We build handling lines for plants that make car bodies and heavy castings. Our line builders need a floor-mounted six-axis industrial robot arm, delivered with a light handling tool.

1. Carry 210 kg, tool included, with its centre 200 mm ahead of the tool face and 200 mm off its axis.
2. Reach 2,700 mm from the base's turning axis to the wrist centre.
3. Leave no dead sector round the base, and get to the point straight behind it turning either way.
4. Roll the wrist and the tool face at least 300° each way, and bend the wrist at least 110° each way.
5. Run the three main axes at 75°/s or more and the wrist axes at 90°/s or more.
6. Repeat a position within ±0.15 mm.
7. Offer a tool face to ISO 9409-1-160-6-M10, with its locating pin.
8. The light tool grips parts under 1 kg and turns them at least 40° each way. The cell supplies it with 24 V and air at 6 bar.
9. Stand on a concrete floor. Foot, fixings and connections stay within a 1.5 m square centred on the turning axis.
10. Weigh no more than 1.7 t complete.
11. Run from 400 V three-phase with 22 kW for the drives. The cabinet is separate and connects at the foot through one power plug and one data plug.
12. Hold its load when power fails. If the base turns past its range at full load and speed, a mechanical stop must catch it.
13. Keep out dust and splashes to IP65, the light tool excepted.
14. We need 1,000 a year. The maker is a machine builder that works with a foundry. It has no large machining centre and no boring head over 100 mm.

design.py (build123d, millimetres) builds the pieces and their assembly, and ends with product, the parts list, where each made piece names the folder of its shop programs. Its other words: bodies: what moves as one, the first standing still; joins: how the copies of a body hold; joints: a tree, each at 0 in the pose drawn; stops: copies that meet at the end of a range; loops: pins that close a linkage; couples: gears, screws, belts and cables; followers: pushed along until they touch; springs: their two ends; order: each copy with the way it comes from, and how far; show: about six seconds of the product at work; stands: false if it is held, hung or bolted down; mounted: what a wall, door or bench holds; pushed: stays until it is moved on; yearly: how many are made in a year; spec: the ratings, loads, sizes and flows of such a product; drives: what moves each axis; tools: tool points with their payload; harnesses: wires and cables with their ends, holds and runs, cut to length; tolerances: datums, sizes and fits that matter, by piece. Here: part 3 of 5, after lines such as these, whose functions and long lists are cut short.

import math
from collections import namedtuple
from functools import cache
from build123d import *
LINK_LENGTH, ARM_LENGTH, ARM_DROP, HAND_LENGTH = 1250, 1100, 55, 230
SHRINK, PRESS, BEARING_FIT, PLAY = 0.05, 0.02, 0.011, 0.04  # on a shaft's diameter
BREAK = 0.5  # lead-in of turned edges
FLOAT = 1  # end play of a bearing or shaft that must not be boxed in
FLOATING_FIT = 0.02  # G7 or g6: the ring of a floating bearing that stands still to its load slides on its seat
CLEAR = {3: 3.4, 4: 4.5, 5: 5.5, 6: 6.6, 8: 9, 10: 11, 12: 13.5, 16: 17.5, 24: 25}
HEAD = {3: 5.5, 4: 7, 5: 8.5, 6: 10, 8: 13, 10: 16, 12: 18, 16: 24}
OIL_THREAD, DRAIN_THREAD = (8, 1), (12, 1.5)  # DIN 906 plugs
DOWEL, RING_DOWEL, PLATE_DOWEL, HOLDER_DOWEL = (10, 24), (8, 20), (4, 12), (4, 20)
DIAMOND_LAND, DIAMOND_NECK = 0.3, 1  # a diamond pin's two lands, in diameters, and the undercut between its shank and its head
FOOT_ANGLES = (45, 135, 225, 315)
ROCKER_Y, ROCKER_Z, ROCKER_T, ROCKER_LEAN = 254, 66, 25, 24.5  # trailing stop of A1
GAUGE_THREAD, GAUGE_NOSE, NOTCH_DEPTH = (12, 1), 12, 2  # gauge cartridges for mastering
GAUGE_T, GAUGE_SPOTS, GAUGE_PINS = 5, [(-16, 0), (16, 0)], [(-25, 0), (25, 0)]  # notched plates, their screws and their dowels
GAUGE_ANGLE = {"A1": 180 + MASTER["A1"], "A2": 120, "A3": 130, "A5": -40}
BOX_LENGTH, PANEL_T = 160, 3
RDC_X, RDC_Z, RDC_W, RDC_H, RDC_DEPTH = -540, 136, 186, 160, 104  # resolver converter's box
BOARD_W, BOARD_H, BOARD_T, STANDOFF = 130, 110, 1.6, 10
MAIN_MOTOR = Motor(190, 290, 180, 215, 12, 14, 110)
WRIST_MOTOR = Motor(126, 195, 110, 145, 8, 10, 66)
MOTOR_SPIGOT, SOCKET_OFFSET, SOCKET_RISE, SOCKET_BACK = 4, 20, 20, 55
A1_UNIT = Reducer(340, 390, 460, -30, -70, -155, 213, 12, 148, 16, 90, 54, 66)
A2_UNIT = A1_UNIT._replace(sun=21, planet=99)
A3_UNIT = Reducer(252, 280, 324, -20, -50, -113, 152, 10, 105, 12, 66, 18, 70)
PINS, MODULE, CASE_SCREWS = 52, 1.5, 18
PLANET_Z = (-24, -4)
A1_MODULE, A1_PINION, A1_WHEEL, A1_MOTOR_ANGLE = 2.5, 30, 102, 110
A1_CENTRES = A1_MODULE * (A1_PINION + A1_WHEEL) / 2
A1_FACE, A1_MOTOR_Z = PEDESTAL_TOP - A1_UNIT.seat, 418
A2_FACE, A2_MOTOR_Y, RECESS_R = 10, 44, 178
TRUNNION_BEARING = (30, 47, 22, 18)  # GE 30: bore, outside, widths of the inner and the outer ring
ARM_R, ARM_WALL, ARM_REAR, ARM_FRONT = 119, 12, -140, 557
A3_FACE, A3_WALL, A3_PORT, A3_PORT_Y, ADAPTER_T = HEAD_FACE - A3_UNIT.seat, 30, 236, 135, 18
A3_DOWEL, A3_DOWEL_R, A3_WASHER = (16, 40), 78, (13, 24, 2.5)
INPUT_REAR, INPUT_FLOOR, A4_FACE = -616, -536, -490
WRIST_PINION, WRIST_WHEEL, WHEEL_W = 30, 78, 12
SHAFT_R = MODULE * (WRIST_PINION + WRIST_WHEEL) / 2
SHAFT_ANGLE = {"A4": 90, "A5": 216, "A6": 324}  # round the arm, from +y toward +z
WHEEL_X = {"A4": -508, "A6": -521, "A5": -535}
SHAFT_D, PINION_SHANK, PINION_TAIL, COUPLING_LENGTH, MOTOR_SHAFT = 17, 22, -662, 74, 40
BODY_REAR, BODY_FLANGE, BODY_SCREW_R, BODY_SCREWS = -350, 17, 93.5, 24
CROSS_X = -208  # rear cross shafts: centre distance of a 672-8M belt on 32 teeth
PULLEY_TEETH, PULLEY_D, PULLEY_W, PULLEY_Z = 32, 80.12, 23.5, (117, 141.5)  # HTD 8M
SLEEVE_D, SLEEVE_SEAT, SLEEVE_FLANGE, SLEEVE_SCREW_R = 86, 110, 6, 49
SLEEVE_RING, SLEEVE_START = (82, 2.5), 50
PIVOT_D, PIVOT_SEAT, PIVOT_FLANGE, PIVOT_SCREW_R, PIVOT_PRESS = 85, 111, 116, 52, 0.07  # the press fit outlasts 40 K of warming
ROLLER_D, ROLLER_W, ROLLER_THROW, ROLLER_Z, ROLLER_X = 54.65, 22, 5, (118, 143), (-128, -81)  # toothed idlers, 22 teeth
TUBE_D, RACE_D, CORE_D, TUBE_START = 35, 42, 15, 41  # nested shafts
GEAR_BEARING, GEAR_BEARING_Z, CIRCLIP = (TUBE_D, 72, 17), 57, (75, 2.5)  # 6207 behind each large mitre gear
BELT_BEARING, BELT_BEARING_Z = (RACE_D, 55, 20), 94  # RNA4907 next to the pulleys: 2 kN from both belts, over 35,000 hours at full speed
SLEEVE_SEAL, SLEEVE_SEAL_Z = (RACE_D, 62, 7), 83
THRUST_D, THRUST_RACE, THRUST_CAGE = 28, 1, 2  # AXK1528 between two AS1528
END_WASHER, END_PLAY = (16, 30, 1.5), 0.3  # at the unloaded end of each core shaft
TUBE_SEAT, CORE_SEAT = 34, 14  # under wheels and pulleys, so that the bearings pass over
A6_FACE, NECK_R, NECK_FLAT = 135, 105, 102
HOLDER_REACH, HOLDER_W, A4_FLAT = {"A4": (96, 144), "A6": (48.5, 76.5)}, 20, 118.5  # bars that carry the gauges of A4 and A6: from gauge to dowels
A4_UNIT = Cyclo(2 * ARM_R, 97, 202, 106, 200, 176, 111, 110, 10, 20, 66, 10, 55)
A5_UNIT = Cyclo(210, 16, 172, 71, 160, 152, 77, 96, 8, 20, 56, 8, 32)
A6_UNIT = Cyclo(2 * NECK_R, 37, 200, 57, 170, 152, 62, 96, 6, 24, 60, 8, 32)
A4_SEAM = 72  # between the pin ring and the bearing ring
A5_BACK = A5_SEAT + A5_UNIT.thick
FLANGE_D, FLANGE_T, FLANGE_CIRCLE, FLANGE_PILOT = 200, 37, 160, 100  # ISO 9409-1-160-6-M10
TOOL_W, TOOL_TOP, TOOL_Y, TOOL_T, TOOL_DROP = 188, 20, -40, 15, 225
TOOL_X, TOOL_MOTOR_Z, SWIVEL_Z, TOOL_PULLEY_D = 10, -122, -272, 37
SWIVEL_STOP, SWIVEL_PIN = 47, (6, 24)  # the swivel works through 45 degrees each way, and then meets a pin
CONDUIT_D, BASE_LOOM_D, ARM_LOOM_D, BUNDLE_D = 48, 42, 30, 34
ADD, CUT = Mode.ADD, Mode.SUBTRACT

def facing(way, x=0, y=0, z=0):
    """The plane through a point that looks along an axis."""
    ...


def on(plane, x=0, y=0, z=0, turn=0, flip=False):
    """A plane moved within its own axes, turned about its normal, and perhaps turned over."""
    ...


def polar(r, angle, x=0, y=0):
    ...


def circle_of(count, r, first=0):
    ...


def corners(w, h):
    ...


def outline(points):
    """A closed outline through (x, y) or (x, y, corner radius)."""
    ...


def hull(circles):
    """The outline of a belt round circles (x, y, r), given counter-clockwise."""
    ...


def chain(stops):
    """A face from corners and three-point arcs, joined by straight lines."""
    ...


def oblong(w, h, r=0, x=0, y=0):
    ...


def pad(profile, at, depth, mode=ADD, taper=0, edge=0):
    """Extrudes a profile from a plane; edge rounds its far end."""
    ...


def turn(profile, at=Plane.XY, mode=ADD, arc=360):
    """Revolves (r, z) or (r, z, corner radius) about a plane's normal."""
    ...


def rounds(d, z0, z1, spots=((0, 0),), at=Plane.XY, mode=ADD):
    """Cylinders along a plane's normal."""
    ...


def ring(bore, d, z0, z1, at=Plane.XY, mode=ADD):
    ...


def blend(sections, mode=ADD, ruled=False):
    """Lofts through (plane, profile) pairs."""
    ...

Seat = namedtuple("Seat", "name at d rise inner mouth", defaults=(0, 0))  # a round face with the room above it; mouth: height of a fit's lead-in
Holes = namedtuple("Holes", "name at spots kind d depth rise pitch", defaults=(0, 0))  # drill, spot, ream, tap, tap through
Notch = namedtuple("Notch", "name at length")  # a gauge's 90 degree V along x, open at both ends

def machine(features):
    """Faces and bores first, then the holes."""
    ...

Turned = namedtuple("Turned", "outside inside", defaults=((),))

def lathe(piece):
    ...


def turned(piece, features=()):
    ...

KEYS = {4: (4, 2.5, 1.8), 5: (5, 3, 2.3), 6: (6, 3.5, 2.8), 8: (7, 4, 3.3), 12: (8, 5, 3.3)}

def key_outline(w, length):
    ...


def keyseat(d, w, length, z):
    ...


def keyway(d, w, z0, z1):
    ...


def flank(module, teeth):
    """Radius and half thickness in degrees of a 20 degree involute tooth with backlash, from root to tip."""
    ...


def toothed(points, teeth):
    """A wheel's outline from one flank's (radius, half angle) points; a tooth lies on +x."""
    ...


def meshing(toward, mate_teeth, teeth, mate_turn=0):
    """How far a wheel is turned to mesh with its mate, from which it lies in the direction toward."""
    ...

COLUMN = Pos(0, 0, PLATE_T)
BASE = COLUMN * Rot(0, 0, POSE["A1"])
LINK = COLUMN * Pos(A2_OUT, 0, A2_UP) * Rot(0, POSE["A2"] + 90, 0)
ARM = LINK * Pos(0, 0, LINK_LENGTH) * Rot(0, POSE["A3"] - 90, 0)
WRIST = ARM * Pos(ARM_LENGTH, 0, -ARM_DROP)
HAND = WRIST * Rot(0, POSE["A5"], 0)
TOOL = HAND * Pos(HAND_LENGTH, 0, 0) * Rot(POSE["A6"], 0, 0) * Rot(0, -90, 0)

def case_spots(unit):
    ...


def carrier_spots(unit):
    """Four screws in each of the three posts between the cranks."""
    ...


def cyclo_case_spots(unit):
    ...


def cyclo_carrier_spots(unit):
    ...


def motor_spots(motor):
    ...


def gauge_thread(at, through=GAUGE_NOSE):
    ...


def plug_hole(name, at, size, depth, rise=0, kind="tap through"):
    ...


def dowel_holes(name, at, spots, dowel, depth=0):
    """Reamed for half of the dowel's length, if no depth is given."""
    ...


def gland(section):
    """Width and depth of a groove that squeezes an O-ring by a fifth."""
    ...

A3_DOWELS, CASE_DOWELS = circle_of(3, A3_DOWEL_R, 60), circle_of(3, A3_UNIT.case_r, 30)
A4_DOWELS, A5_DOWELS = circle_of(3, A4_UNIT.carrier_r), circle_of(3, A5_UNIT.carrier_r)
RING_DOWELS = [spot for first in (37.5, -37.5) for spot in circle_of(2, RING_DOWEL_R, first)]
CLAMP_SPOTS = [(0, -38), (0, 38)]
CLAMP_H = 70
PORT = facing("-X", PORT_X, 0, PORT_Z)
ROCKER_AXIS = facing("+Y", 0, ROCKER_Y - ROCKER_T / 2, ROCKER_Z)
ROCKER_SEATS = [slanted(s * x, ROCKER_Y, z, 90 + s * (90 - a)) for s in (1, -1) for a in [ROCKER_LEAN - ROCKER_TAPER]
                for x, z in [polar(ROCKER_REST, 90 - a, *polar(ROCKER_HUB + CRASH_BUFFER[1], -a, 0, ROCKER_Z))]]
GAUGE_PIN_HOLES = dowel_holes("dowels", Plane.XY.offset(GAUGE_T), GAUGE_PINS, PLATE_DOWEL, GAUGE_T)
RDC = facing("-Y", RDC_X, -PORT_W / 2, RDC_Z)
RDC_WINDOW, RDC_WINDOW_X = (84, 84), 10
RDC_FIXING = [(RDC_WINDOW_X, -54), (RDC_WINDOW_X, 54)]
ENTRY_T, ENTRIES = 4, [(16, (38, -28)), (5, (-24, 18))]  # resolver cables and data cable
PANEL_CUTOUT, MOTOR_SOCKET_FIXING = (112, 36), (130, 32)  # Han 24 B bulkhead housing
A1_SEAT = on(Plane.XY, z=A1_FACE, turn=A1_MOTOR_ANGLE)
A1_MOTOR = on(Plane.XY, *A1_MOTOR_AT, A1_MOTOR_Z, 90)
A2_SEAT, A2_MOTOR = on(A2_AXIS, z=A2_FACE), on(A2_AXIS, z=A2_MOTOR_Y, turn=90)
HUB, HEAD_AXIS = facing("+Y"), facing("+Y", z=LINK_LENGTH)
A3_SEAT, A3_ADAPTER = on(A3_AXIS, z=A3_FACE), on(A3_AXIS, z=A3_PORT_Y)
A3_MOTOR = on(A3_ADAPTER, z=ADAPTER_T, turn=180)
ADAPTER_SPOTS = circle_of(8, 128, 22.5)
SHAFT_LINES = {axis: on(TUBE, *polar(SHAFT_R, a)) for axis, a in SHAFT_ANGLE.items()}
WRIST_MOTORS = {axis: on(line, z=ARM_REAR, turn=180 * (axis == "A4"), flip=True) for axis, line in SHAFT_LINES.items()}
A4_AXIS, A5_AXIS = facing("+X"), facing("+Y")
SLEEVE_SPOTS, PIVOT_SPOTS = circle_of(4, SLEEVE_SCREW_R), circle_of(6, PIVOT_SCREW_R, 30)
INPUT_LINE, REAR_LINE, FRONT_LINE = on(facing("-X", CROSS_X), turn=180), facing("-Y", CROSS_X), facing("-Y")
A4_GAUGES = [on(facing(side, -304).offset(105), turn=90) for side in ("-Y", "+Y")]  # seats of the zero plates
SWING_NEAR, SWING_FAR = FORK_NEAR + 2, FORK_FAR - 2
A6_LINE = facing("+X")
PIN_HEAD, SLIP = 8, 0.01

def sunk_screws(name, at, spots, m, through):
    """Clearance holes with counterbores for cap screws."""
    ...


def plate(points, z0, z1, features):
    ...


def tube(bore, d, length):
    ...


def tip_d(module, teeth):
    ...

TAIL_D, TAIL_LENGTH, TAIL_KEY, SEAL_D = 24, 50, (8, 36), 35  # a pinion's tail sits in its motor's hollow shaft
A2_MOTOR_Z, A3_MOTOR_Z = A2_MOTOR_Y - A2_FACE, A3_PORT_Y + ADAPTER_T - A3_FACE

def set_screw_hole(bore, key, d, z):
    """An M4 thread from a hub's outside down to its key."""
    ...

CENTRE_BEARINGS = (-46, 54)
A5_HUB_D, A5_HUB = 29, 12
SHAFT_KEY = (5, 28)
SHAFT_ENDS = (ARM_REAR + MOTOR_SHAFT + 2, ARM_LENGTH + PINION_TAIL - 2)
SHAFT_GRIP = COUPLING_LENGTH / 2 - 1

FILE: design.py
DRIVE_SHAFT = Turned([SHAFT_ENDS[0], SHAFT_D - PLAY, SHAFT_ENDS[0] + SHAFT_GRIP + 2 * FLOAT, 20, SHAFT_ENDS[1] - SHAFT_GRIP, SHAFT_D + SHRINK, SHAFT_ENDS[1]])
DRIVE_SHAFT_KEYS = [keyseat(SHAFT_D, *SHAFT_KEY, z) for z in (SHAFT_ENDS[0] + 18, SHAFT_ENDS[1] - 18)]
COUPLING = Turned([-COUPLING_LENGTH / 2, 29, COUPLING_LENGTH / 2], [-COUPLING_LENGTH / 2, SHAFT_D, COUPLING_LENGTH / 2])

# Nested shafts of the wrist: a tube for A6 round a core for A5; z runs outward from the mitre gears' apex.
# Seal and needles run on the hardened collar, so that a tube is pressed only into its ball bearing, and up to a shoulder.
COLLAR = [GEAR_BEARING_Z + GEAR_BEARING[2], RACE_D, PULLEY_Z[0]]
NEEDLE_D, NEEDLE_W, CORE_SEAL_W = 21, 12, 3
JOURNAL = [TUBE_START, TUBE_SEAT + PRESS, GEAR_BEARING_Z, TUBE_D + BEARING_FIT, *COLLAR]


def nested_tube(*outer):
    end = outer[-1]
    return Turned([*JOURNAL, *outer], [TUBE_START, NEEDLE_D, TUBE_START + NEEDLE_W + 1, 18, end - NEEDLE_W - CORE_SEAL_W - 2, NEEDLE_D, end])


WHEEL_Z = {axis: CROSS_X - x - WHEEL_W for axis, x in WHEEL_X.items()}
CROSS_END, INPUT_END = (z - END_WASHER[2] - END_PLAY for z in (PULLEY_Z[1], WHEEL_Z["A5"]))
THRUST_Z = TUBE_START - THRUST_CAGE - 2 * THRUST_RACE
CROSS_TUBE, INPUT_TUBE = nested_tube(TUBE_SEAT + PRESS, CROSS_END), nested_tube(TUBE_D, WHEEL_Z["A6"], TUBE_SEAT + PRESS, INPUT_END)
MITRE_KEY, CORE_KEY = keyseat(TUBE_SEAT, 6, 14, (TUBE_START + GEAR_BEARING_Z) / 2), keyseat(CORE_D, 5, 16, 28)
PULLEY_KEYS = [keyseat(*size, z + PULLEY_W / 2) for size, z in zip(((TUBE_SEAT, 6, 18), (CORE_SEAT, 5, 22)), PULLEY_Z)]
CROSS_TUBE_KEYS = [MITRE_KEY, PULLEY_KEYS[0]]
INPUT_TUBE_KEYS = [MITRE_KEY, keyseat(TUBE_SEAT, 6, 10, WHEEL_Z["A6"] + WHEEL_W / 2)]
CORE_START, CORE_END = 19, PULLEY_Z[1] + PULLEY_W
MITRE_SEAT, PULLEY_SEAT = [CORE_START, CORE_D + PRESS, THRUST_Z], [PULLEY_Z[1], CORE_SEAT + PRESS, CORE_END]
CROSS_SHAFT, CROSS_SHAFT_KEYS = Turned([*MITRE_SEAT, CORE_D, *PULLEY_SEAT]), [CORE_KEY, PULLEY_KEYS[1]]
INPUT_SHAFT = Turned([*MITRE_SEAT, CORE_D, WHEEL_Z["A5"], CORE_SEAT + PRESS, CROSS_X - WHEEL_X["A5"] + A5_HUB])
INPUT_SHAFT_KEYS = [CORE_KEY, keyseat(CORE_SEAT, 5, 22, CROSS_X - WHEEL_X["A5"])]
A5_SHAFT = Turned([5 - A5_BACK, CORE_D - SLIP, THRUST_Z - 6, THRUST_D, THRUST_Z, CORE_D, *PULLEY_SEAT])
A5_SHAFT_KEYS = [keyseat(CORE_D, *SHAFT_KEY, 25 - A5_BACK), PULLEY_KEYS[1]]
A6_SHAFT = Turned([*JOURNAL, CORE_D - SLIP, A6_FACE + 42])
A6_SHAFT_KEYS = [MITRE_KEY, keyseat(CORE_D, *SHAFT_KEY, A6_FACE + 22)]


def make_drive_shaft():
    return turned(DRIVE_SHAFT, DRIVE_SHAFT_KEYS)


def make_coupling():
    with BuildPart() as coupling:
        lathe(COUPLING)
        keyway(SHAFT_D, SHAFT_KEY[0], -COUPLING_LENGTH / 2, COUPLING_LENGTH / 2)
    return coupling.part


def make_cross_tube():
    return turned(CROSS_TUBE, CROSS_TUBE_KEYS)


def make_input_tube():
    return turned(INPUT_TUBE, INPUT_TUBE_KEYS)


def make_cross_shaft():
    return turned(CROSS_SHAFT, CROSS_SHAFT_KEYS)


def make_input_shaft():
    return turned(INPUT_SHAFT, INPUT_SHAFT_KEYS)


def make_a5_shaft():
    return turned(A5_SHAFT, A5_SHAFT_KEYS)


def make_a6_shaft():
    return turned(A6_SHAFT, A6_SHAFT_KEYS)


# Each pulley has one flange; the two pulleys of a belt face opposite ways.
PULLEY_FLANGE, PULLER_SPOTS = 1.5, circle_of(2, 27, 90)
GROOVE_DEPTH, GROOVE_R, GROOVE_FLARE, GROOVE_TIP = 3.6, 2.63, 7, 1  # ISO 13050 H8M
PULLEYS = {bore: Turned([0, 87, PULLEY_FLANGE, PULLEY_D, PULLEY_W], [0, bore, PULLEY_W]) for bore in (CORE_SEAT, TUBE_SEAT)}
PULLER_THREADS = Holes("puller threads", Plane.XY.offset(PULLEY_W), PULLER_SPOTS, "tap through", 8, PULLEY_W)
PULLEY_JIG = {bore: [set_screw_hole(bore, key, PULLEY_D, PULLEY_W / 2)] for bore, key in ((CORE_SEAT, 5), (TUBE_SEAT, 6))}


def pulley_outline():
    """Each groove has a round root, flared flanks and rounded tips; one lies on +x."""
    flare = math.radians(GROOVE_FLARE)
    apex = PULLEY_D / 2 - GROOVE_DEPTH + GROOVE_R - GROOVE_R / math.sin(flare)
    mouth = math.degrees(flare - math.asin(2 * apex * math.sin(flare) / PULLEY_D))
    groove = [(PULLEY_D / 2, -mouth, GROOVE_TIP), (apex, 0, GROOVE_R), (PULLEY_D / 2, mouth, GROOVE_TIP)]
    return outline([(*polar(r, 360 * k / PULLEY_TEETH + a), corner) for k in range(PULLEY_TEETH) for r, a, corner in groove])


def pulley(bore, key):
    with BuildPart() as part:
        lathe(PULLEYS[bore])
        keyway(bore, key, 0, PULLEY_W)
        pad(Face(Wire.make_circle(PULLEY_D), [pulley_outline().outer_wire()]), Plane.XY.offset(PULLEY_FLANGE), PULLEY_W, CUT)
        machine([PULLER_THREADS, *PULLEY_JIG[bore]])
    return part.part


def make_a5_pulley():
    return pulley(CORE_SEAT, 5)


def make_a6_pulley():
    return pulley(TUBE_SEAT, 6)


# ======================================================================== turned housings
SLEEVE_END = SLEEVE_SEAT + SLEEVE_FLANGE
SLEEVE_RING_Z, (RING_W, RING_DEPTH) = SLEEVE_SEAT - 4, gland(SLEEVE_RING[1])
SLEEVE_HEAD = [SLEEVE_D - PLAY, SLEEVE_RING_Z - RING_W / 2, SLEEVE_D - 2 * RING_DEPTH, SLEEVE_RING_Z + RING_W / 2, SLEEVE_D - PLAY, SLEEVE_SEAT, 108, SLEEVE_END]
SLEEVE_BORE = [SLEEVE_START, GEAR_BEARING[1], GEAR_BEARING_Z - CIRCLIP[1] - 0.15, CIRCLIP[0], GEAR_BEARING_Z, GEAR_BEARING[1], COLLAR[0], SLEEVE_SEAL[1],
               SLEEVE_SEAL_Z + SLEEVE_SEAL[2], BELT_BEARING[1], BELT_BEARING_Z + BELT_BEARING[2], 49, SLEEVE_END]
BEARING_SLEEVE = Turned([SLEEVE_START, *SLEEVE_HEAD], SLEEVE_BORE)
# The pivot sleeve carries the hand's near side. It is pressed into the whole thickness of the cheek, and its flange takes the overhang
# Its journal slides through the 61817, which floats on it, so that only the cheek takes the press.
PIVOT_SLEEVE = Turned([SLEEVE_START, PIVOT_D - 1, 76, PIVOT_D - FLOATING_FIT, -SWING_NEAR, SLEEVE_D + PIVOT_PRESS, PIVOT_SEAT, PIVOT_FLANGE, SLEEVE_END], SLEEVE_BORE)
PIVOT_CUTS = [Holes("screw holes", Plane.XY.offset(SLEEVE_END), PIVOT_SPOTS, "drill", CLEAR[6], SLEEVE_END - PIVOT_SEAT + 1),
              Holes("jacking threads", Plane.XY.offset(SLEEVE_END), circle_of(2, PIVOT_SCREW_R), "tap through", 6, SLEEVE_END - PIVOT_SEAT)]
SLEEVE_CUTS = [Holes("screw holes", Plane.XY.offset(SLEEVE_END), SLEEVE_SPOTS, "drill", CLEAR[5], SLEEVE_FLANGE + 1)]

INPUT_JOINT = ARM_FRONT - ARM_LENGTH
INPUT_HOUSING = Turned([INPUT_REAR, 197, INPUT_JOINT - 35, 198 - PLAY, INPUT_JOINT, 2 * ARM_R, A4_FACE], [INPUT_REAR, 0, INPUT_FLOOR, A4_UNIT.spigot, A4_FACE])
INPUT_BACK, PINION_BORE = facing("-Z", z=INPUT_REAR), 28
PINION_SPOTS = [polar(SHAFT_R, a) for a in SHAFT_ANGLE.values()]
RETAINER_SPOTS = [polar(SHAFT_R, s * 16.5 - a) for a in SHAFT_ANGLE.values() for s in (-1, 1)]  # wide washers overlap each 6903


def pinion_bores(x, y):
    through = INPUT_FLOOR - INPUT_REAR - 6
    return [Seat("6903 seat H7", on(INPUT_BACK, x, -y, -7), 30, 7, 0, 7),
            Seat("needle bearing seat R6", on(INPUT_BACK, x, -y, -7 - through), PINION_BORE, through, 0, through),
            Seat("room for the pinion", on(Plane.XY, x, y, INPUT_FLOOR), tip_d(MODULE, WRIST_PINION) + 2, A4_FACE - INPUT_FLOOR),
            Seat("needle bearing seat", on(Plane.XY, x, y, INPUT_FLOOR - BREAK), PINION_BORE, BREAK, 0, BREAK)]


INPUT_HOUSING_CUTS = [Holes("case screws", Plane.XY.offset(A4_FACE), cyclo_case_spots(A4_UNIT), "drill", CLEAR[10], A4_FACE - INPUT_JOINT + 1),
                      Holes("room for the A5 hub", Plane.XY.offset(INPUT_FLOOR), [(0, 0)], "spot", 34, A5_HUB),
                      Holes("retainer screws", INPUT_BACK, RETAINER_SPOTS, "tap", 5, 11),
                      *[f for spot in PINION_SPOTS for f in pinion_bores(*spot)]]
INPUT_HOUSING_JIG = [plug_hole("oil hole", facing("+X", ARM_R - 0.5, 0, (INPUT_FLOOR + A4_FACE) / 2), OIL_THREAD, 19, 1),
                     Holes("fixture holes", Plane.XY.offset(A4_FACE), circle_of(4, A4_UNIT.case_r, 72), "drill", 7, A4_FACE - INPUT_JOINT + 1)]

RING_FACE = A4_FACE + A4_UNIT.face
OUTPUT_RING = Turned([RING_FACE - 4, A4_UNIT.nose, BODY_REAR, 150 - PLAY, BODY_REAR + 4], [RING_FACE - 4, A4_UNIT.bore - 12, RING_FACE, 60, BODY_REAR + 4])
RING_BACK, RING_T = facing("-Z", z=RING_FACE - 4), BODY_REAR - RING_FACE + 4

OUTPUT_RING_CUTS = [*sunk_screws("wrist body screws", RING_BACK, circle_of(BODY_SCREWS, BODY_SCREW_R), 6, RING_T),
                    Holes("carrier screws", facing("-Z", z=RING_FACE), cyclo_carrier_spots(A4_UNIT), "tap through", 10, RING_T),
                    dowel_holes("carrier dowels", facing("-Z", z=RING_FACE), A4_DOWELS, DOWEL),
                    dowel_holes("wrist body dowels", Plane.XY.offset(BODY_REAR), RING_DOWELS, RING_DOWEL, RING_T + 1)]

CAP_T = 14
A5_CAP = Turned([0, A5_UNIT.flange, 6, 172, CAP_T - 2, 120, CAP_T], [0, A5_UNIT.spigot, 6, 0, CAP_T])
A5_CAP_CUTS = [Holes("screw holes", facing("-Z"), cyclo_case_spots(A5_UNIT), "drill", CLEAR[8], 7)]

MOTOR_ADAPTER = Turned([-6, A3_PORT - PLAY, 0, 276, ADAPTER_T], [-6, 60, ADAPTER_T - 5, MAIN_MOTOR.pilot, ADAPTER_T])
MOTOR_ADAPTER_CUTS = [Holes("screw holes", Plane.XY.offset(ADAPTER_T), ADAPTER_SPOTS, "drill", CLEAR[8], ADAPTER_T + 1),
                      Holes("motor screws", Plane.XY.offset(ADAPTER_T), motor_spots(MAIN_MOTOR), "tap through", 12, ADAPTER_T + 6)]

FLANGE_BACK = A6_FACE + A6_UNIT.face - HAND_LENGTH
FLANGE_SPOTS, FLANGE_PIN = circle_of(6, FLANGE_CIRCLE / 2), polar(FLANGE_CIRCLE / 2, 90)
TOOL_FLANGE = Turned([-FLANGE_T, FLANGE_D - 6, -30, FLANGE_D - 8, -27, FLANGE_D - 6, -20, FLANGE_D, 0],
                     [-FLANGE_T, A6_UNIT.bore - 12, FLANGE_BACK, 40, -8, FLANGE_PILOT, 0])
TOOL_FLANGE_CUTS = [*sunk_screws("carrier screws", Plane.XY, cyclo_carrier_spots(A6_UNIT), 8, -FLANGE_BACK),
                    Holes("tool screws", Plane.XY, FLANGE_SPOTS, "tap", 10, 18), Holes("locating pin H7", Plane.XY, [FLANGE_PIN], "ream", 10, 12)]
TOOL_FLANGE_JIG = [Holes("spanner hole", Plane(Rot(0, 0, 57) * facing("+X", FLANGE_D / 2, 0, -10).location), [(0, 0)], "drill", 5, 6)]
A6_NOTCH = Notch("A6 notch", on(facing("-Y", 0, -FLANGE_D / 2, -10), turn=90), 22)


def make_bearing_sleeve():
    return turned(BEARING_SLEEVE, SLEEVE_CUTS)


def make_pivot_sleeve():
    return turned(PIVOT_SLEEVE, PIVOT_CUTS)


def make_input_housing():
    return turned(INPUT_HOUSING, INPUT_HOUSING_CUTS + INPUT_HOUSING_JIG)


def make_output_ring():
    return turned(OUTPUT_RING, OUTPUT_RING_CUTS)


def make_a5_cap():
    return turned(A5_CAP, A5_CAP_CUTS)


def make_motor_adapter():
    return turned(MOTOR_ADAPTER, MOTOR_ADAPTER_CUTS)


def make_tool_flange():
    return turned(TOOL_FLANGE, [*TOOL_FLANGE_CUTS, *TOOL_FLANGE_JIG, A6_NOTCH])


GAUGE_OUTLINE = [(x, y, 4) for x, y in corners(62, 22)]
A4_NOTCH = Notch("A4 notch", on(Plane.XY, z=GAUGE_T, turn=90), 24)


def make_zero_plate():
    return plate(GAUGE_OUTLINE, 0, GAUGE_T, [Holes("screw holes", Plane.XY.offset(GAUGE_T), GAUGE_SPOTS, "drill", CLEAR[5], GAUGE_T), GAUGE_PIN_HOLES, A4_NOTCH])


# Each gauge holder lies on a flat of its reducer's case, and has its gauge at the origin.
# Two diamond pins fix it round the axis, where the gauge reads; along the notch its screws place it.
HOLDER_SEATS = {"A4": on(facing("+X", A4_FLAT, 0, A4_GAUGES[0].origin.X - A4_FACE), turn=90), "A6": on(facing("+X", NECK_FLAT, 0, HAND_LENGTH - 13 - A6_FACE), turn=90)}
HOLDER_PINS = {axis: [(-near, 0), (-far, 0)] for axis, (near, far) in HOLDER_REACH.items()}
HOLDER_SPOTS = {axis: [(-near - 9, 0), (9 - far, 0)] for axis, (near, far) in HOLDER_REACH.items()}
HOLDER_TOP = Plane.XY.offset(GAUGE_NOSE)
HOLDER_JIG = {axis: [gauge_thread(HOLDER_TOP), Holes("screw holes", HOLDER_TOP, spots, "drill", CLEAR[5], GAUGE_NOSE),
                     dowel_holes("dowels", HOLDER_TOP, HOLDER_PINS[axis], HOLDER_DOWEL, GAUGE_NOSE)] for axis, spots in HOLDER_SPOTS.items()}


def gauge_holder(axis):
    rear, half = -HOLDER_REACH[axis][1] - 5, HOLDER_W / 2
    return plate([(rear, -half, 5), (half, -half, 5), (half, half, 5), (rear, half, 5)], 0, GAUGE_NOSE, HOLDER_JIG[axis])


def make_a4_gauge_holder():
    return gauge_holder("A4")


def make_a6_gauge_holder():
    return gauge_holder("A6")


# ======================================================================== handling tool
# Upright plates are drawn in the plane of the tool's face: x to the right, y up, z toward the belt.
TOOL_FACE = facing("-Y", y=TOOL_Y)
TOOL_FRONT, GUSSET_T, GUSSET_DROP = 60, 12, 196
GUSSET_X = (TOOL_W - GUSSET_T) / 2
TOP_OUTLINE = [(x, y, 3) for x, y in corners(TOOL_W, FLANGE_D)]
TOP_SCREWS = [(s * x, y) for x, y in ((45, TOOL_Y + TOOL_T / 2), (GUSSET_X, TOOL_Y - 38)) for s in (-1, 1)]
TOP_PLATE_CUTS = [Holes("flange screws", Plane.XY, FLANGE_SPOTS, "drill", CLEAR[10], TOOL_TOP + 1), *sunk_screws("frame screws", Plane.XY, TOP_SCREWS, 5, TOOL_TOP),
                  Holes("locating pin H7", Plane.XY, [(0, -FLANGE_CIRCLE / 2)], "ream", 10, TOOL_TOP + 1),
                  Holes("spare threads", facing("-Y", 0, -FLANGE_D / 2, -TOOL_TOP / 2), [(-52, 0), (52, 0)], "tap", 6, 10)]
FACE_OUTLINE = [(-TOOL_W / 2, -TOOL_DROP), (TOOL_W / 2, -TOOL_DROP), (TOOL_W / 2, -TOOL_TOP), (-TOOL_W / 2, -TOOL_TOP)]
GUSSET_SCREWS = [(s * GUSSET_X, z) for s in (-1, 1) for z in (-70, -140)]
TOOL_MOTOR_SPOTS = [(TOOL_X + u, TOOL_MOTOR_Z + v) for u, v in corners(42, 42)]
BLOCK_SCREWS, VALVE_PLATE_BOLT, VALVE_PLATE_SCREW = [(TOOL_X + u, -187) for u in (-22, 22)], (-78, -212), (-56, -212)
SPARE_SEATS, SPARE_THREAD = [(-34, -60), (62, -60), (78, -212)], (56, -212)  # for other attachments; short screws keep the seats clean
FACE_CLIP = on(facing("-X", -TOOL_W / 2, -168, -TOOL_T / 2), turn=118)
FACE_PLATE_CUTS = [Holes("motor pilot", Plane.XY, [(TOOL_X, TOOL_MOTOR_Z)], "ream", 22, TOOL_T + 1),
                   *sunk_screws("motor screws", Plane.XY, TOOL_MOTOR_SPOTS, 4, TOOL_T), *sunk_screws("block screws", Plane.XY, BLOCK_SCREWS, 6, TOOL_T),
                   Holes("spare seats", Plane.XY, SPARE_SEATS, "spot", HEAD[6] + 1, 6), Holes("spare threads", Plane.XY, SPARE_SEATS, "tap through", 6, TOOL_T),
                   *sunk_screws("valve plate bolt", Plane.XY, [VALVE_PLATE_BOLT], 6, TOOL_T),
                   Holes("gusset screws", Plane.XY, GUSSET_SCREWS, "drill", CLEAR[5], TOOL_T + 1),
                   Holes("lower threads", Plane.XY, [VALVE_PLATE_SCREW, SPARE_THREAD], "tap through", 5, TOOL_T),
                   Holes("top screws", facing("+Y", 0, -TOOL_TOP, -TOOL_T / 2), [(x, 0) for x, _ in TOP_SCREWS[:2]], "tap", 5, 12),
                   Holes("clip thread", FACE_CLIP, [(0, 0)], "tap", 8, 12)]
GUSSET_OUTLINE = [(0, -GUSSET_DROP), (10, -GUSSET_DROP), (TOOL_FRONT, -TOOL_TOP - 10), (TOOL_FRONT, -TOOL_TOP), (0, -TOOL_TOP)]
GUSSET_CUTS = [Holes("top screw", facing("+Y", 38, -TOOL_TOP), [(0, 0)], "tap", 5, 12),
               Holes("back screws", facing("-X"), [(z, 0) for _, z in GUSSET_SCREWS[:2]], "tap", 5, 12)]
BLOCK_T, SWIVEL_D = 40, 12
BLOCK_OUTLINE = [(-29, -38, 6), (29, -38, 6), (29, 98), (-29, 98)]
SWIVEL_BLOCK_CUTS = [Seat("6001 seat H7", Plane.XY.offset(-8), 28, 8, 0, 8), Seat("6901 seat H7", Plane.XY.offset(-37), 24, 29, 0, 29),
                     Holes("shaft hole", Plane.XY.offset(-37), [(0, 0)], "drill", 20, 4), Holes("threads for a belt guard", Plane.XY, [(-22, -30), (22, -30)], "tap", 5, 10),
                     Holes("screws", Plane.XY, [(x - TOOL_X, z - SWIVEL_Z) for x, z in BLOCK_SCREWS], "tap", 6, 14)]
SWIVEL_SHAFT = Turned([-BLOCK_T - 27, SWIVEL_D + BEARING_FIT, 0, 16, 22, SWIVEL_D + 2 * PRESS, 38])
SWIVEL_KEYS = [keyseat(SWIVEL_D, 4, 20, -BLOCK_T - 14)]
HANGER_T, HANGER_HALF, GRIPPER_X, GRIPPER_TOP = 26, 16, -28, -62
HANGER_OUTLINE = [(-56, GRIPPER_TOP), (0, GRIPPER_TOP), (HANGER_HALF, -20, 20), (HANGER_HALF, HANGER_HALF, 15), (-HANGER_HALF, HANGER_HALF, 15),
                  (-HANGER_HALF, GRIPPER_TOP + 12, 9), (-56, GRIPPER_TOP + 12)]
BLOCK_BACK = facing("-Z", z=-BLOCK_T)
SWIVEL_PINS = [(s * x, -y) for x, y in [polar(12, SWIVEL_STOP - 90, *polar(HANGER_HALF + SWIVEL_PIN[0] / 2, SWIVEL_STOP))] for s in (1, -1)]
SWIVEL_BLOCK_JIG = [dowel_holes("stop pins", BLOCK_BACK, SWIVEL_PINS, SWIVEL_PIN)]
GRIPPER_SCREWS = [(-48, 0), (-33, 0)]
HANGER_CUTS = [Holes("shaft hole H7", Plane.XY.offset(HANGER_T / 2), [(0, 0)], "ream", SWIVEL_D, HANGER_T + 1),
               Holes("gripper screws", facing("-Y", y=GRIPPER_TOP), GRIPPER_SCREWS, "drill", CLEAR[5], 13)]
GRIPPER_H, JAW_H, JAW_OPEN, JAW_TRAVEL = 72, 16, 12, 8
FINGER_OUTLINE = [(0, 0), (0, -JAW_H - 6, 5), (-8, -JAW_H - 6), (-8, -44), (4, -44), (8, -30, 10), (8, 0)]
FINGER_SPOTS = [(-JAW_H / 2, s * 6) for s in (-1, 1)]
FINGER_CUTS = [Holes("screw holes", facing("+X", 8), FINGER_SPOTS, "drill", CLEAR[4], 9)]
VALVE_OUTLINE = [(-182, -231, 4), (-146, -304, 4), (-98, -282, 4), (-104, -222, 6), (-46, -222, 3), (-46, -200, 3), (-116, -194, 6)]
VALVE_AT = on(Plane.XY, -142, -232, PANEL_T, 26)
VALVE_SLOT = on(Plane.XY, -132, -274, 0, 26)
VALVE_JIG = [Holes("valve screws", VALVE_AT, [(-12, 0), (12, 0)], "tap through", 3, PANEL_T)]


def make_top_plate():
    return plate(TOP_OUTLINE, -TOOL_TOP, 0, TOP_PLATE_CUTS)


def make_face_plate():
    return plate(FACE_OUTLINE, -TOOL_T, 0, FACE_PLATE_CUTS)


def make_gusset():
    return plate(GUSSET_OUTLINE, -GUSSET_T / 2, GUSSET_T / 2, GUSSET_CUTS)


def make_swivel_block():
    return plate(BLOCK_OUTLINE, -BLOCK_T, 0, SWIVEL_BLOCK_CUTS + SWIVEL_BLOCK_JIG)


def make_swivel_shaft():
    return turned(SWIVEL_SHAFT, SWIVEL_KEYS)


def make_gripper_hanger():
    with BuildPart() as hanger:
        add(plate(HANGER_OUTLINE, -HANGER_T / 2, HANGER_T / 2, HANGER_CUTS))
        keyway(SWIVEL_D, 4, -HANGER_T / 2, HANGER_T / 2)
    return hanger.part


def make_finger():
    return plate(FINGER_OUTLINE, -12, 12, FINGER_CUTS)


def valve_plate_face():
    with BuildSketch() as face:
        add(outline(VALVE_OUTLINE))
        with Locations(VALVE_SLOT.location):
            SlotOverall(40, 12, mode=CUT)
        for m, spot in ((6, VALVE_PLATE_BOLT), (5, VALVE_PLATE_SCREW)):
            with Locations(spot):
                Circle(CLEAR[m] / 2, mode=CUT)
    return face.sketch.face()


def make_valve_plate():
    with BuildPart() as part:
        pad(valve_plate_face(), Plane.XY, PANEL_T)
        machine(VALVE_JIG)
    return part.part


# ======================================================================== bought units
def motor_z(m):
    """Where winding, brake and resolver end."""
    return m.length * 0.62, m.length * 0.8, m.length - 14


@cache
def motor_stator(m):
    """Housing with winding, bearings and two angled sockets on +y whose mouths face the flange."""
    half, (winding, brake, resolver) = m.side / 2, motor_z(m)
    with BuildPart() as stator:
        pad(oblong(m.side - 2, m.side - 2, m.side / 8), Plane.XY, m.length - 22, edge=3)
        rounds(HEAD[m.screw] + 14, m.flange, m.length, circle_of(4, m.circle / 2 + 5, 45), mode=CUT)
        pad(oblong(m.side, m.side, 12), Plane.XY, m.flange)
        rounds(CLEAR[m.screw], 0, m.flange, motor_spots(m), mode=CUT)
        rounds(m.pilot, -MOTOR_SPIGOT, 0)
        turn([(0, m.length - 22), (half - 8, m.length - 22), (half - 14, m.length, 5), (0, m.length)])
        for x, d in ((-SOCKET_OFFSET, 26), (SOCKET_OFFSET, 20)):
            rounds(d, m.length - SOCKET_BACK, m.length - 26, [(x, half + SOCKET_RISE)])
            rounds(d - 4, half - 4, half + SOCKET_RISE, at=facing("+Y", x, 0, m.length - 39))
        shaft = m.rotor * 0.2 + PLAY
        turn([(0, -MOTOR_SPIGOT), (shaft, -MOTOR_SPIGOT), (shaft, 28), (m.rotor / 2 + 1, 28), (m.rotor / 2 + 1, winding), (shaft, winding),
              (shaft, winding + 8), (m.rotor / 2 + 6, winding + 8), (m.rotor / 2 + 6, brake), (m.rotor * 0.35, brake),
              (m.rotor * 0.35, resolver + 4), (0, resolver + 4)], mode=CUT)
    return stator.part


@cache
def motor_rotor(m):
    shaft, (winding, _, resolver) = m.rotor * 0.2, motor_z(m)
    with BuildPart() as rotor:
        rounds(2 * shaft, -MOTOR_SPIGOT, resolver)
        rounds(m.rotor, 28 + PLAY, winding - PLAY)
        if m is not WRIST_MOTOR:
            rounds(TAIL_D, -MOTOR_SPIGOT, TAIL_LENGTH, mode=CUT)
            keyway(TAIL_D, TAIL_KEY[0], -MOTOR_SPIGOT, TAIL_LENGTH)
        else:
            rounds(SHAFT_D + BEARING_FIT, -MOTOR_SHAFT, 0)
            pad(key_outline(*SHAFT_KEY), keyseat(SHAFT_D, *SHAFT_KEY, -22).at.offset(-3), KEYS[5][0])
    return rotor.part


@cache
def motor_brake(m):
    with BuildPart() as brake:
        ring(m.rotor * 0.4 + 0.4, m.rotor + 12, motor_z(m)[0] + 8, motor_z(m)[1])
    return brake.part


@cache
def motor_resolver(m):
    with BuildPart() as resolver:
        ring(m.rotor * 0.4 + 0.4, m.rotor * 0.7, motor_z(m)[2] - 22, motor_z(m)[2])
    return resolver.part


def reducer_z(u):
    """Heights of the two main bearings and the two cycloid discs."""
    top, bottom = PLANET_Z[0] - 8, u.end + 2
    middle = (top + bottom) / 2
    return [(top - 16, top), (bottom, bottom + 16)], [(middle + 0.5, top - 20), (bottom + 20, middle - 0.5)]


def reducer_posts(u, grow, z0, z1, mode):
    for post in (60, 180, 300):
        r, half = u.carrier_screw * 0.8 + grow, 27 + grow
        turn([(u.carrier_r - r, z0), (u.carrier_r + r, z0), (u.carrier_r + r, z1), (u.carrier_r - r, z1)], on(Plane.XY, turn=post - half), mode, 2 * half)


def crank_d(u):
    return round(u.crank_r * 0.45)


@cache
def reducer_case(u):
    with BuildPart() as case:
        lathe(Turned([u.end, u.body, u.seat, u.flange, u.top, u.body, -12], [u.end, u.carrier + 16, -12]))
        rounds(CLEAR[u.case_screw], u.seat, u.top, case_spots(u), mode=CUT)
        if u is not A1_UNIT:
            rim = Rot(0, 0, -GAUGE_ANGLE["A2" if u is A2_UNIT else "A3"]) * facing("+X", u.flange / 2, 0, (u.top + u.seat) / 2).location
            machine([Notch("", on(Plane(rim), turn=90), u.top - u.seat)])
        if u is A3_UNIT:
            rounds(DOWEL[0] + PLAY / 2, u.seat, u.seat + DOWEL[1] / 2 + 1, CASE_DOWELS, mode=CUT)
    return case.part


@cache
def reducer_carrier(u):
    bearings, discs = reducer_z(u)
    with BuildPart() as carrier:
        rounds(u.carrier, discs[0][1], 0)
        rounds(u.carrier, u.end, discs[1][0])
        reducer_posts(u, 0, discs[1][0], discs[0][1], ADD)
        for z in bearings:
            ring(u.carrier - 14, u.carrier + 2, *z, mode=CUT)
        rounds(tip_d(MODULE, u.planet) + 3, PLANET_Z[0] - PLAY, 0, circle_of(3, u.crank_r), mode=CUT)
        rounds(tip_d(MODULE, u.sun) + 40, PLANET_Z[0] - 3, 0, mode=CUT)
        rounds(u.crank_r / 2, u.end, 0, mode=CUT)  # oil and air pass through the middle
        rounds(crank_d(u) + PLAY, u.end + 4, 0, circle_of(3, u.crank_r), mode=CUT)
        if u is A1_UNIT:
            rounds(62, CENTRE_BEARINGS[0], 0, mode=CUT)
            rounds(54, CENTRE_BEARINGS[0] - 2, 0, mode=CUT)
            rounds(CLEAR[u.carrier_screw], u.end, 0, carrier_spots(u), mode=CUT)
        else:
            rounds(u.carrier_screw, -32, 0, carrier_spots(u), mode=CUT)
        if u is A3_UNIT:
            rounds(A3_DOWEL[0] + PLAY / 2, -A3_DOWEL[1] / 2 - 1, 0, A3_DOWELS, mode=CUT)
    return carrier.part


@cache
def reducer_bearing(u):
    return tube(u.carrier - 14 + PLAY, u.carrier + 16, 16 - PLAY)


@cache
def lip_seal(shaft, d, z0, z1):
    """The lip presses on the shaft by an eighth of the seal's section."""
    r, lip = shaft / 2, (d - shaft) / 16
    with BuildPart() as seal:
        turn([(r + lip, z0), (d / 2, z0), (d / 2, z1), (r + lip, z1), (r - lip, z0 + 0.3 * (z1 - z0))])
    return seal.part


def reducer_seal(u):
    return lip_seal(u.carrier, u.carrier + 16, 0, 10)


@cache
def reducer_disc(u):
    z0, z1 = reducer_z(u)[1][0]
    with BuildPart() as disc:
        ring(u.crank_r / 2, u.carrier + 14, 0, z1 - z0)
        reducer_posts(u, 2, 0, z1 - z0, CUT)
        rounds(crank_d(u) + 10 + PLAY, 0, z1 - z0, circle_of(3, u.crank_r), mode=CUT)
    return disc.part


@cache
def reducer_crank(u):
    discs = reducer_z(u)[1]
    with BuildPart() as crank:
        rounds(crank_d(u), u.end + 5, PLANET_Z[0])
        rounds(crank_d(u) + 10, discs[1][0] + PLAY, discs[0][1] - PLAY)
        pad(toothed(flank(MODULE, u.planet), u.planet), Plane.XY.offset(PLANET_Z[0]), PLANET_Z[1] - PLANET_Z[0])
    return crank.part


def cyclo_z(u):
    """Heights of the two cycloid discs and of the crossed roller bearing."""
    a, b = round(u.face * 0.2), round(u.face * 0.55)
    return [(a, (a + b - 1) / 2), ((a + b + 1) / 2, b)], (b + 3, u.nose_z - 7)


@cache
def cyclo_case(u):
    with BuildPart() as case:
        lathe(Turned([-4, u.spigot, 0, u.flange, u.thick, u.nose, u.nose_z], [-4, u.bore, u.nose_z]))
        rounds(CLEAR[u.case_screw], 0, u.thick, cyclo_case_spots(u), mode=CUT)
        if u is A4_UNIT:
            ring(u.flange - 0.8, u.flange + 2, A4_SEAM - 0.5, A4_SEAM + 0.5, mode=CUT)
        if u is A6_UNIT:
            rounds(HEAD[u.case_screw] + 2, u.thick, u.nose_z, cyclo_case_spots(u), mode=CUT)
            for side in ("+Y", "-Y"):
                pad(oblong(70, 2 * u.nose_z), facing(side).offset(NECK_FLAT), 10, CUT)
        if u is not A5_UNIT:
            axis = "A4" if u is A4_UNIT else "A6"
            pad(oblong(2 * HOLDER_REACH[axis][1] + 16, 70), HOLDER_SEATS[axis], 10, CUT)
            rounds(5, -10, 0, HOLDER_SPOTS[axis], HOLDER_SEATS[axis], CUT)
            rounds(HOLDER_DOWEL[0], GAUGE_NOSE - HOLDER_DOWEL[1], 0, HOLDER_PINS[axis], HOLDER_SEATS[axis], CUT)
    return case.part


@cache
def cyclo_carrier(u):
    (discs, bearing), spots, m = cyclo_z(u), cyclo_carrier_spots(u), u.carrier_screw
    with BuildPart() as carrier:
        rounds(u.bore - 12, -3, discs[0][0])
        rounds(u.bore - 12, discs[1][1], u.face)
        rounds(m + 7, discs[0][0], discs[1][1], spots)
        ring(u.bore - 20, u.bore, *bearing, mode=CUT)
        if u is A6_UNIT:
            rounds(u.sleeve + PLAY, -3, u.face - 8, mode=CUT)
            rounds(m, u.face - 20, u.face, spots, mode=CUT)
        else:
            rounds(u.sleeve + PLAY, -3, u.face, mode=CUT)
            machine(sunk_screws("", facing("-Z", z=-3), spots, m, u.face + 3))
            rounds(DOWEL[0] + PLAY / 2, u.face - DOWEL[1] / 2 - 1, u.face, A4_DOWELS if u is A4_UNIT else A5_DOWELS, mode=CUT)
    return carrier.part


@cache
def cyclo_bearing(u):
    z0, z1 = cyclo_z(u)[1]
    with BuildPart() as bearing:
        ring(u.bore - 20 + PLAY, u.bore, z0 + PLAY, z1 - PLAY)
    return bearing.part


@cache
def cyclo_seal(u):
    return lip_seal(u.bore - 12, u.bore, u.nose_z - 6, u.nose_z - 1)


@cache
def cyclo_disc(u):
    z0, z1 = cyclo_z(u)[0][0]
    with BuildPart() as disc:
        ring(u.sleeve + 12 + PLAY, u.bore - 2, 0, z1 - z0)
        rounds(u.carrier_screw + 10, 0, z1 - z0, cyclo_carrier_spots(u), mode=CUT)
    return disc.part


A4_SLEEVE_KEY = keyseat(A4_UNIT.sleeve, 6, 10, WHEEL_X["A4"] - A4_FACE + WHEEL_W / 2)


@cache
def cyclo_eccentric(u):
    discs = cyclo_z(u)[0]
    rear = WHEEL_X["A4"] - A4_FACE if u is A4_UNIT else -2
    with BuildPart() as eccentric:
        rounds(u.sleeve, rear, u.face - 10)
        rounds(u.sleeve + 12, discs[0][0] + PLAY, discs[1][1] - PLAY)
        if u is A4_UNIT:
            rounds(u.sleeve + PRESS, rear, rear + WHEEL_W)
            rounds(TUBE_D + 8, rear + NEEDLE_W + 4, u.face, mode=CUT)
            rounds(42, rear, u.face, mode=CUT)
            machine([A4_SLEEVE_KEY])
        else:
            rounds(CORE_D, rear, u.face, mode=CUT)
            keyway(CORE_D, 5, rear, u.face)
    return eccentric.part


# The mitre gears pass 21 N m rated and 51 at the peak: 240 N/mm2 at the small one's roots and 1120 on its flanks.
LARGE_MITRE, SMALL_MITRE = (2.5, 32, 13, 33, GEAR_BEARING_Z, 44, TUBE_SEAT, 6), (2.5, 22, 12, CORE_START, THRUST_Z, THRUST_D, CORE_D, 5)


@cache
def mitre_gear(module, teeth, face, front, back, hub, bore, key):
    """A straight mitre gear with its apex at the origin; the teeth are those of the back cone's spur gear."""
    r, s = module * teeth / 2, math.sqrt(0.5)
    toe = 1 - face * s / r
    heel = [(r + (q - r / s) * s, r - (q - r / s) * s, a / s) for q, a in flank(module, teeth / s)]
    section = toothed([(q / z * r, a) for q, z, a in heel], teeth)
    (root_r, root_z, _), (tip_r, tip_z, _) = heel[0], heel[-1]
    with BuildPart() as mitre:
        blend([(Plane.XY.offset(r * f), section.transform_geometry(Matrix([[f, 0, 0, 0], [0, f, 0, 0], [0, 0, f, 0]]))) for f in (0.5, 1.2)], ruled=True)
        turn([(0, front), (root_r * toe - 2, front), ((tip_r + 1) * toe, (tip_z - 1) * toe), (tip_r + 1, tip_z - 1), (root_r - 2, root_z + 2), (0, root_z + 2)],
             mode=Mode.INTERSECT)
        rounds(hub, root_z, back)
        rounds(bore, 0, back, mode=CUT)
        keyway(bore, key, 0, back)
    return mitre.part


@cache
def belt(centres, d, thick, width):
    with BuildPart() as part:
        pad(hull([(0, 0, d / 2 + thick), (centres, 0, d / 2 + thick)]), Plane.XY, width)
        pad(hull([(0, 0, d / 2), (centres, 0, d / 2)]), Plane.XY, width, CUT)
    return part.part


# ======================================================================== standard parts
def hexagon(flats):
    return outline(circle_of(6, flats / math.sqrt(3)))


@cache
def cap_screw(m, length):
    r = HEAD[m] / 2
    with BuildPart() as screw:
        turn([(0, -length), (m / 2, -length), (m / 2, 0), (r, 0), (r, m * 0.9), (r - m / 10, m), (0, m)])
        pad(hexagon(round(m * 0.85)), Plane.XY.offset(m), -m * 0.55, CUT)
    return screw.part


@cache
def button_screw(length):
    """ISO 7380 M6."""
    with BuildPart() as screw:
        turn([(0, -length), (3, -length), (3, 0), (5.25, 0), (5.25, 0.5), (4.2, 2.2, 3), (2.2, 3.3), (0, 3.3)])
        pad(hexagon(3.6), Plane.XY.offset(3.3), -2, CUT)
    return screw.part


@cache
def hex_bolt(m, length, flats, height):
    with BuildPart() as bolt:
        pad(hexagon(flats), Plane.XY, height)
        turn([(0, 0), (flats * 0.6, 0), (flats * 0.6, height - flats * 0.08), (flats * 0.48, height), (0, height)], mode=Mode.INTERSECT)
        rounds(m, -length, 0)
    return bolt.part


@cache
def nut(m, flats, height):
    with BuildPart() as part:
        pad(hexagon(flats), Plane.XY, height)
        rounds(m, 0, height, mode=CUT)
    return part.part


@cache
def stud(d, z0, z1):
    with BuildPart() as part:
        lathe(Turned([z0, d, z1]))
    return part.part


def dowel(d, length):
    """About its middle."""
    return Pos(0, 0, -length / 2) * stud(d, 0, length)


@cache
def diamond_pin(d, length, head):
    """A round shank below, and above it a g6 head that bears along y and leaves room along x."""
    land = DIAMOND_LAND * d / 2
    crest = math.sqrt((d / 2) ** 2 - land ** 2)
    with BuildPart() as pin:
        lathe(Turned([head - length, d, 0, d - DIAMOND_NECK, DIAMOND_NECK, d - PLAY / 4, head]))
        for side in (-1, 1):
            relief = [(side * x, y) for x, y in ((land, -d), (land, -crest), (d / 3, 0), (land, crest), (land, d), (d, d), (d, -d))]
            pad(outline(relief), Plane.XY, head, CUT)
    return pin.part


@cache
def screw_plug(m, length, collar):
    with BuildPart() as plug:
        lathe(Turned([-length, m, 0, collar, 3]))
        pad(hexagon(m / 2), Plane.XY.offset(3), -5, CUT)
    return plug.part


@cache
def key(w, length):
    with BuildPart() as part:
        pad(key_outline(w, length), Plane.XY.offset(-KEYS[w][1] - PRESS), KEYS[w][0])
    return part.part


@cache
def bearing_ring(bore, d, width, outer):
    """One ring of a ball bearing; the race of the inner ring runs in the outer's groove."""
    r, rise = bore / 2 + (d - bore) * 0.12 + PLAY * outer, (d - bore) * 0.08
    end, edge = (d / 2, d / 2 - 0.3) if outer else (bore / 2, bore / 2 + 0.3)
    with BuildPart() as part:
        turn([(end, 0.3), (edge, 0), (r, 0), (r, width * 0.2), (r + rise, width / 2), (r, width * 0.8), (r, width), (edge, width), (end, width - 0.3)])
    return part.part


def circlip():
    """DIN 472 72 x 2.5, as it sits in its groove."""
    r, thick = CIRCLIP[0] / 2, CIRCLIP[1]
    with BuildPart() as part:
        turn([(r - 4.5, 0), (r, 0), (r, thick), (r - 4.5, thick)], arc=325)
    return part.part


def rubber_buffer(d, height, m, length):
    with BuildPart() as part:
        turn([(0, -length), (m / 2, -length), (m / 2, 0), (d / 2, 0), (d / 2, height, d / 10), (0, height)])
    return part.part


@cache
def o_ring(bore, section):
    with BuildPart() as part:
        Torus((bore + section) / 2, section / 2)
    return part.part


@cache
def needle_bearing(shaft, d, width):
    return tube(shaft + PLAY, d + 2 * PRESS, width)


@cache
def spherical_ring(outer):
    """One ring of a spherical plain bearing, about its middle."""
    bore, d, *widths = TRUNNION_BEARING
    ball, half, back = 20.35 + PLAY * outer, widths[outer] / 2, (bore, d)[outer] / 2
    edge = math.sqrt(ball ** 2 - half ** 2)
    with BuildPart() as part:
        revolve(Plane.XZ * chain([[Vector(back, -half)], [Vector(edge, -half), Vector(ball, 0), Vector(edge, half)], [Vector(back, half)]]), Axis.Z)
    return part.part


@cache
def grease_nipple():
    """DIN 71412 A M6."""
    with BuildPart() as part:
        turn([(0, -5.5), (3, -5.5), (3, 3), (2.2, 6), (3.25, 8), (2, 10), (0, 10)])
        pad(hexagon(7), Plane.XY, 3)
    return part.part


@cache
def gauge_cartridge():
    """With its cap on and its stylus drawn in."""
    with BuildPart() as part:
        lathe(Turned([-GAUGE_NOSE, GAUGE_THREAD[0], 0, 13, 16]))
        pad(hexagon(14), Plane.XY, 4)
    return part.part


def eyebolt():
    """DIN 580 M20."""
    with BuildPart() as part:
        turn([(0, -30), (10, -30), (10, 0), (19, 0), (19, 6), (11, 14), (0, 14)])
        with Locations(facing("+Y", z=38)):
            Torus(28, 8)
    return part.part


def loom_clamp(d):
    with BuildPart() as part:
        pad(oblong(30, 94, 4), Plane.XY, CLAMP_H, edge=3)
        rounds(d, -20, 20, at=facing("+X", z=CLAMP_H / 2), mode=CUT)
        rounds(CLEAR[8], 0, CLAMP_H, CLAMP_SPOTS, mode=CUT)
        rounds(HEAD[8] + 1, 46, CLAMP_H, CLAMP_SPOTS, mode=CUT)
    return part.part


def conduit_grommet():
    with BuildPart() as part:
        lathe(Turned([-18, 72, 0, 84, 5], [-18, CONDUIT_D, 5]))
    return part.part


CLIP_H = BUNDLE_D / 2 + 12


def tension_roller():
    with BuildPart() as part:
        rounds(ROLLER_D, 0.2, ROLLER_W - 0.2, [(0, -ROLLER_THROW)])
        rounds(32, 0, ROLLER_W, [(0, -ROLLER_THROW)])
        machine(sunk_screws("", Plane.XY.offset(ROLLER_W), [(0, 0)], 8, ROLLER_W))
    return part.part


def bundle_clip():
    with BuildPart() as part:
        ring(BUNDLE_D, BUNDLE_D + 6, -9, 9, facing("+Y", z=CLIP_H))
        pad(hexagon(13), Plane.XY, 11)
        rounds(8, -10, 0)
    return part.part


def motor_socket():
    w, h = PANEL_CUTOUT
    with BuildPart() as part:
        pad(oblong(w + 28, h + 8, 5), Plane.XY, 4)
        pad(oblong(w + 8, h + 7, 4), Plane.XY, 28)
        pad(oblong(w - 2, h - 2, 3), Plane.XY, -14)
        pad(oblong(w - 2, h - 2, 3), Plane.XY.offset(28), -14, CUT)
        rounds(CLEAR[4], 0, 4, corners(*MOTOR_SOCKET_FIXING), mode=CUT)
    return part.part


def entry_plate():
    """It seals the converter box's window; its conductive inserts grip the cables on their bared screens."""
    with BuildPart() as part:
        pad(oblong(RDC_WINDOW[0] + 12, RDC_WINDOW[1] + 42, 8, RDC_WINDOW_X), Plane.XY, ENTRY_T)
        pad(oblong(*[v - 4 for v in RDC_WINDOW], 15, RDC_WINDOW_X), Plane.XY, -6)
        rounds(CLEAR[6], 0, ENTRY_T, RDC_FIXING, mode=CUT)
        for d, spot in ENTRIES:
            rounds(d, -6, ENTRY_T, [spot], mode=CUT)
    return part.part


def data_socket():
    with BuildPart() as part:
        lathe(Turned([-12, 20, 0, 28, 4, 23, 22], [-12, 0, 8, 18, 22]))
    return part.part


TOOL_MOTOR_SOCKET, ENCODER_SOCKET = facing("-Y", 0, -40, -88), facing("-Y", 0, -40, -112)


def tool_motor():
    with BuildPart() as part:
        pad(oblong(57, 57, 7), Plane.XY, -164, edge=2)
        rounds(22, 0, 3)
        for socket in (TOOL_MOTOR_SOCKET, ENCODER_SOCKET):
            rounds(12, -12, 0, at=socket)  # M12
        rounds(4, -12, 0, corners(42, 42), mode=CUT)
        rounds(SWIVEL_D + PLAY, -30, 3, mode=CUT)
        rounds(30, -30 - PLAY, -10 + PLAY, mode=CUT)
    return part.part


def tool_motor_shaft():
    with BuildPart() as part:
        lathe(Turned([-30, 29, -10, SWIVEL_D, 20, SWIVEL_D + PRESS, 38]))
    return part.part


def tool_pulley():
    with BuildPart() as part:
        lathe(Turned([0, 42, 2, TOOL_PULLEY_D, 13, 42, 15], [0, SWIVEL_D, 15]))
    return part.part


def gripper_body():
    """In the plane of the tool's face, hanging from y = 0."""
    with BuildPart() as part:
        pad(oblong(64, GRIPPER_H, 3, y=-GRIPPER_H / 2), Plane.XY.offset(-16), 32)
        pad(oblong(2 * JAW_OPEN + 20, 6 + 2 * PLAY, y=7 - GRIPPER_H), Plane.XY.offset(-12 - PLAY), 24 + 2 * PLAY, CUT)
        pad(oblong(2 * JAW_OPEN + 20, 8, y=2 - GRIPPER_H), Plane.XY.offset(-6 - PLAY), 12 + 2 * PLAY, CUT)
        pad(oblong(2 * (JAW_OPEN - JAW_TRAVEL), 12, y=6 - GRIPPER_H), Plane.XY.offset(-14), 28)
        rounds(5, -12, 0, [(x - GRIPPER_X, 0) for x, _ in GRIPPER_SCREWS], facing("+Y"), CUT)
    return part.part


def gripper_jaw():
    with BuildPart() as part:
        pad(oblong(10, 6, x=-5, y=8), Plane.XY.offset(-12), 24)
        pad(oblong(10, 8, x=-5, y=3), Plane.XY.offset(-6), 12)
        pad(oblong(10, JAW_H, x=-5, y=-JAW_H / 2), Plane.XY.offset(-12), 24)
        rounds(4, -10, 0, FINGER_SPOTS, facing("+X"), CUT)
    return part.part


def air_valve():
    with BuildPart() as part:
        pad(oblong(56, 18, 2), Plane.XY, 17)
        rounds(CLEAR[3], 0, 17, VALVE_JIG[0].spots, mode=CUT)
    return part.part


# ======================================================================== places in the product
def at(frame, plane=Plane.XY, **move):
    return frame * on(plane, **move).location


def each(place, spots, z=0):
    return [place * Pos(x, y, z) for x, y in spots]


def spun(angle):
    return Rot(0, 0, angle)

def drive_pins(place, spots, size, z=0, head_down=True):
    """Diamond pins round a pilot: the pilot centres the joint, and their lands take only its torque."""
    return [place * Pos(x, y, z) * spun(math.degrees(math.atan2(y, x))) * Rot(180 * head_down, 0, 0) * diamond_pin(*size, size[1] / 2) for x, y in spots]


def up(z):
    return Pos(0, 0, z)


FLIP = Rot(180, 0, 0)
FEET = [BASE * spun(a) for a in FOOT_ANGLES]
ROCKER, ROCKER_BUFFERS = at(BASE, ROCKER_AXIS, turn=ROCKER_LEAN - 90), [at(BASE, seat) for seat in ROCKER_SEATS]
PANEL, LID = at(BASE, PORT, z=BOX_LENGTH), at(BASE, RDC, z=RDC_DEPTH)
BOARD = LID * up(-STANDOFF) * FLIP
MAIN = {"A1": (at(COLUMN, A1_SEAT), A1_UNIT), "A2": (at(COLUMN, A2_SEAT), A2_UNIT), "A3": (at(ARM, A3_SEAT), A3_UNIT)}
CASES = {"A1": BASE * up(A1_FACE), "A2": at(LINK, HUB, z=A2_FACE), "A3": at(LINK, HEAD_AXIS, z=A3_FACE)}
R1, R2, R3 = (place for place, _ in MAIN.values())
CRANKS = {axis: [place * Pos(*polar(u.crank_r, a)) * spun(meshing(a, u.sun, u.planet)) for a in (0, 120, 240)] for axis, (place, u) in MAIN.items()}
MOTORS = {"A1": at(COLUMN, A1_MOTOR), "A2": at(COLUMN, A2_MOTOR), "A3": at(ARM, A3_MOTOR), **{axis: at(ARM, p) for axis, p in WRIST_MOTORS.items()}}
BIG_MOTORS, SMALL_MOTORS = list(MOTORS.values())[:3], list(MOTORS.values())[3:]
BIG_ROTORS = [R1 * Pos(A1_CENTRES, 0, A1_MOTOR_Z - A1_FACE) * spun(meshing(0, A1_WHEEL, A1_PINION)), R2 * up(A2_MOTOR_Z), R3 * up(A3_MOTOR_Z)]
LINES = [at(ARM, SHAFT_LINES[axis], turn=meshing(a, WRIST_WHEEL, WRIST_PINION, 180)) for axis, a in SHAFT_ANGLE.items()]
PINIONS = [line * up(ARM_LENGTH) for line in LINES]
ALONG = at(WRIST, A4_AXIS)
R4, R5, R6 = ALONG * up(A4_FACE), at(WRIST, FRONT_LINE, z=-A5_BACK), at(HAND, A6_LINE, z=A6_FACE)
WHEELS = {axis: ALONG * up(x) * spun(180) for axis, x in WHEEL_X.items()}
FLANGE = TOOL * FLIP
A5_OUTPUT, A6_OUTPUT = at(HAND, FRONT_LINE, z=-A5_BACK), FLANGE * up(A6_FACE - HAND_LENGTH)
SLEEVES = [at(WRIST, INPUT_LINE), at(WRIST, REAR_LINE), at(WRIST, FRONT_LINE), at(HAND, A6_LINE)]
TUBES = [SLEEVES[0], SLEEVES[1] * spun(180 / LARGE_MITRE[1]), at(HAND, FRONT_LINE), SLEEVES[3] * spun(180 / LARGE_MITRE[1])]
CORES = [SLEEVES[0], SLEEVES[1] * spun(180 / SMALL_MITRE[1]), SLEEVES[2]]
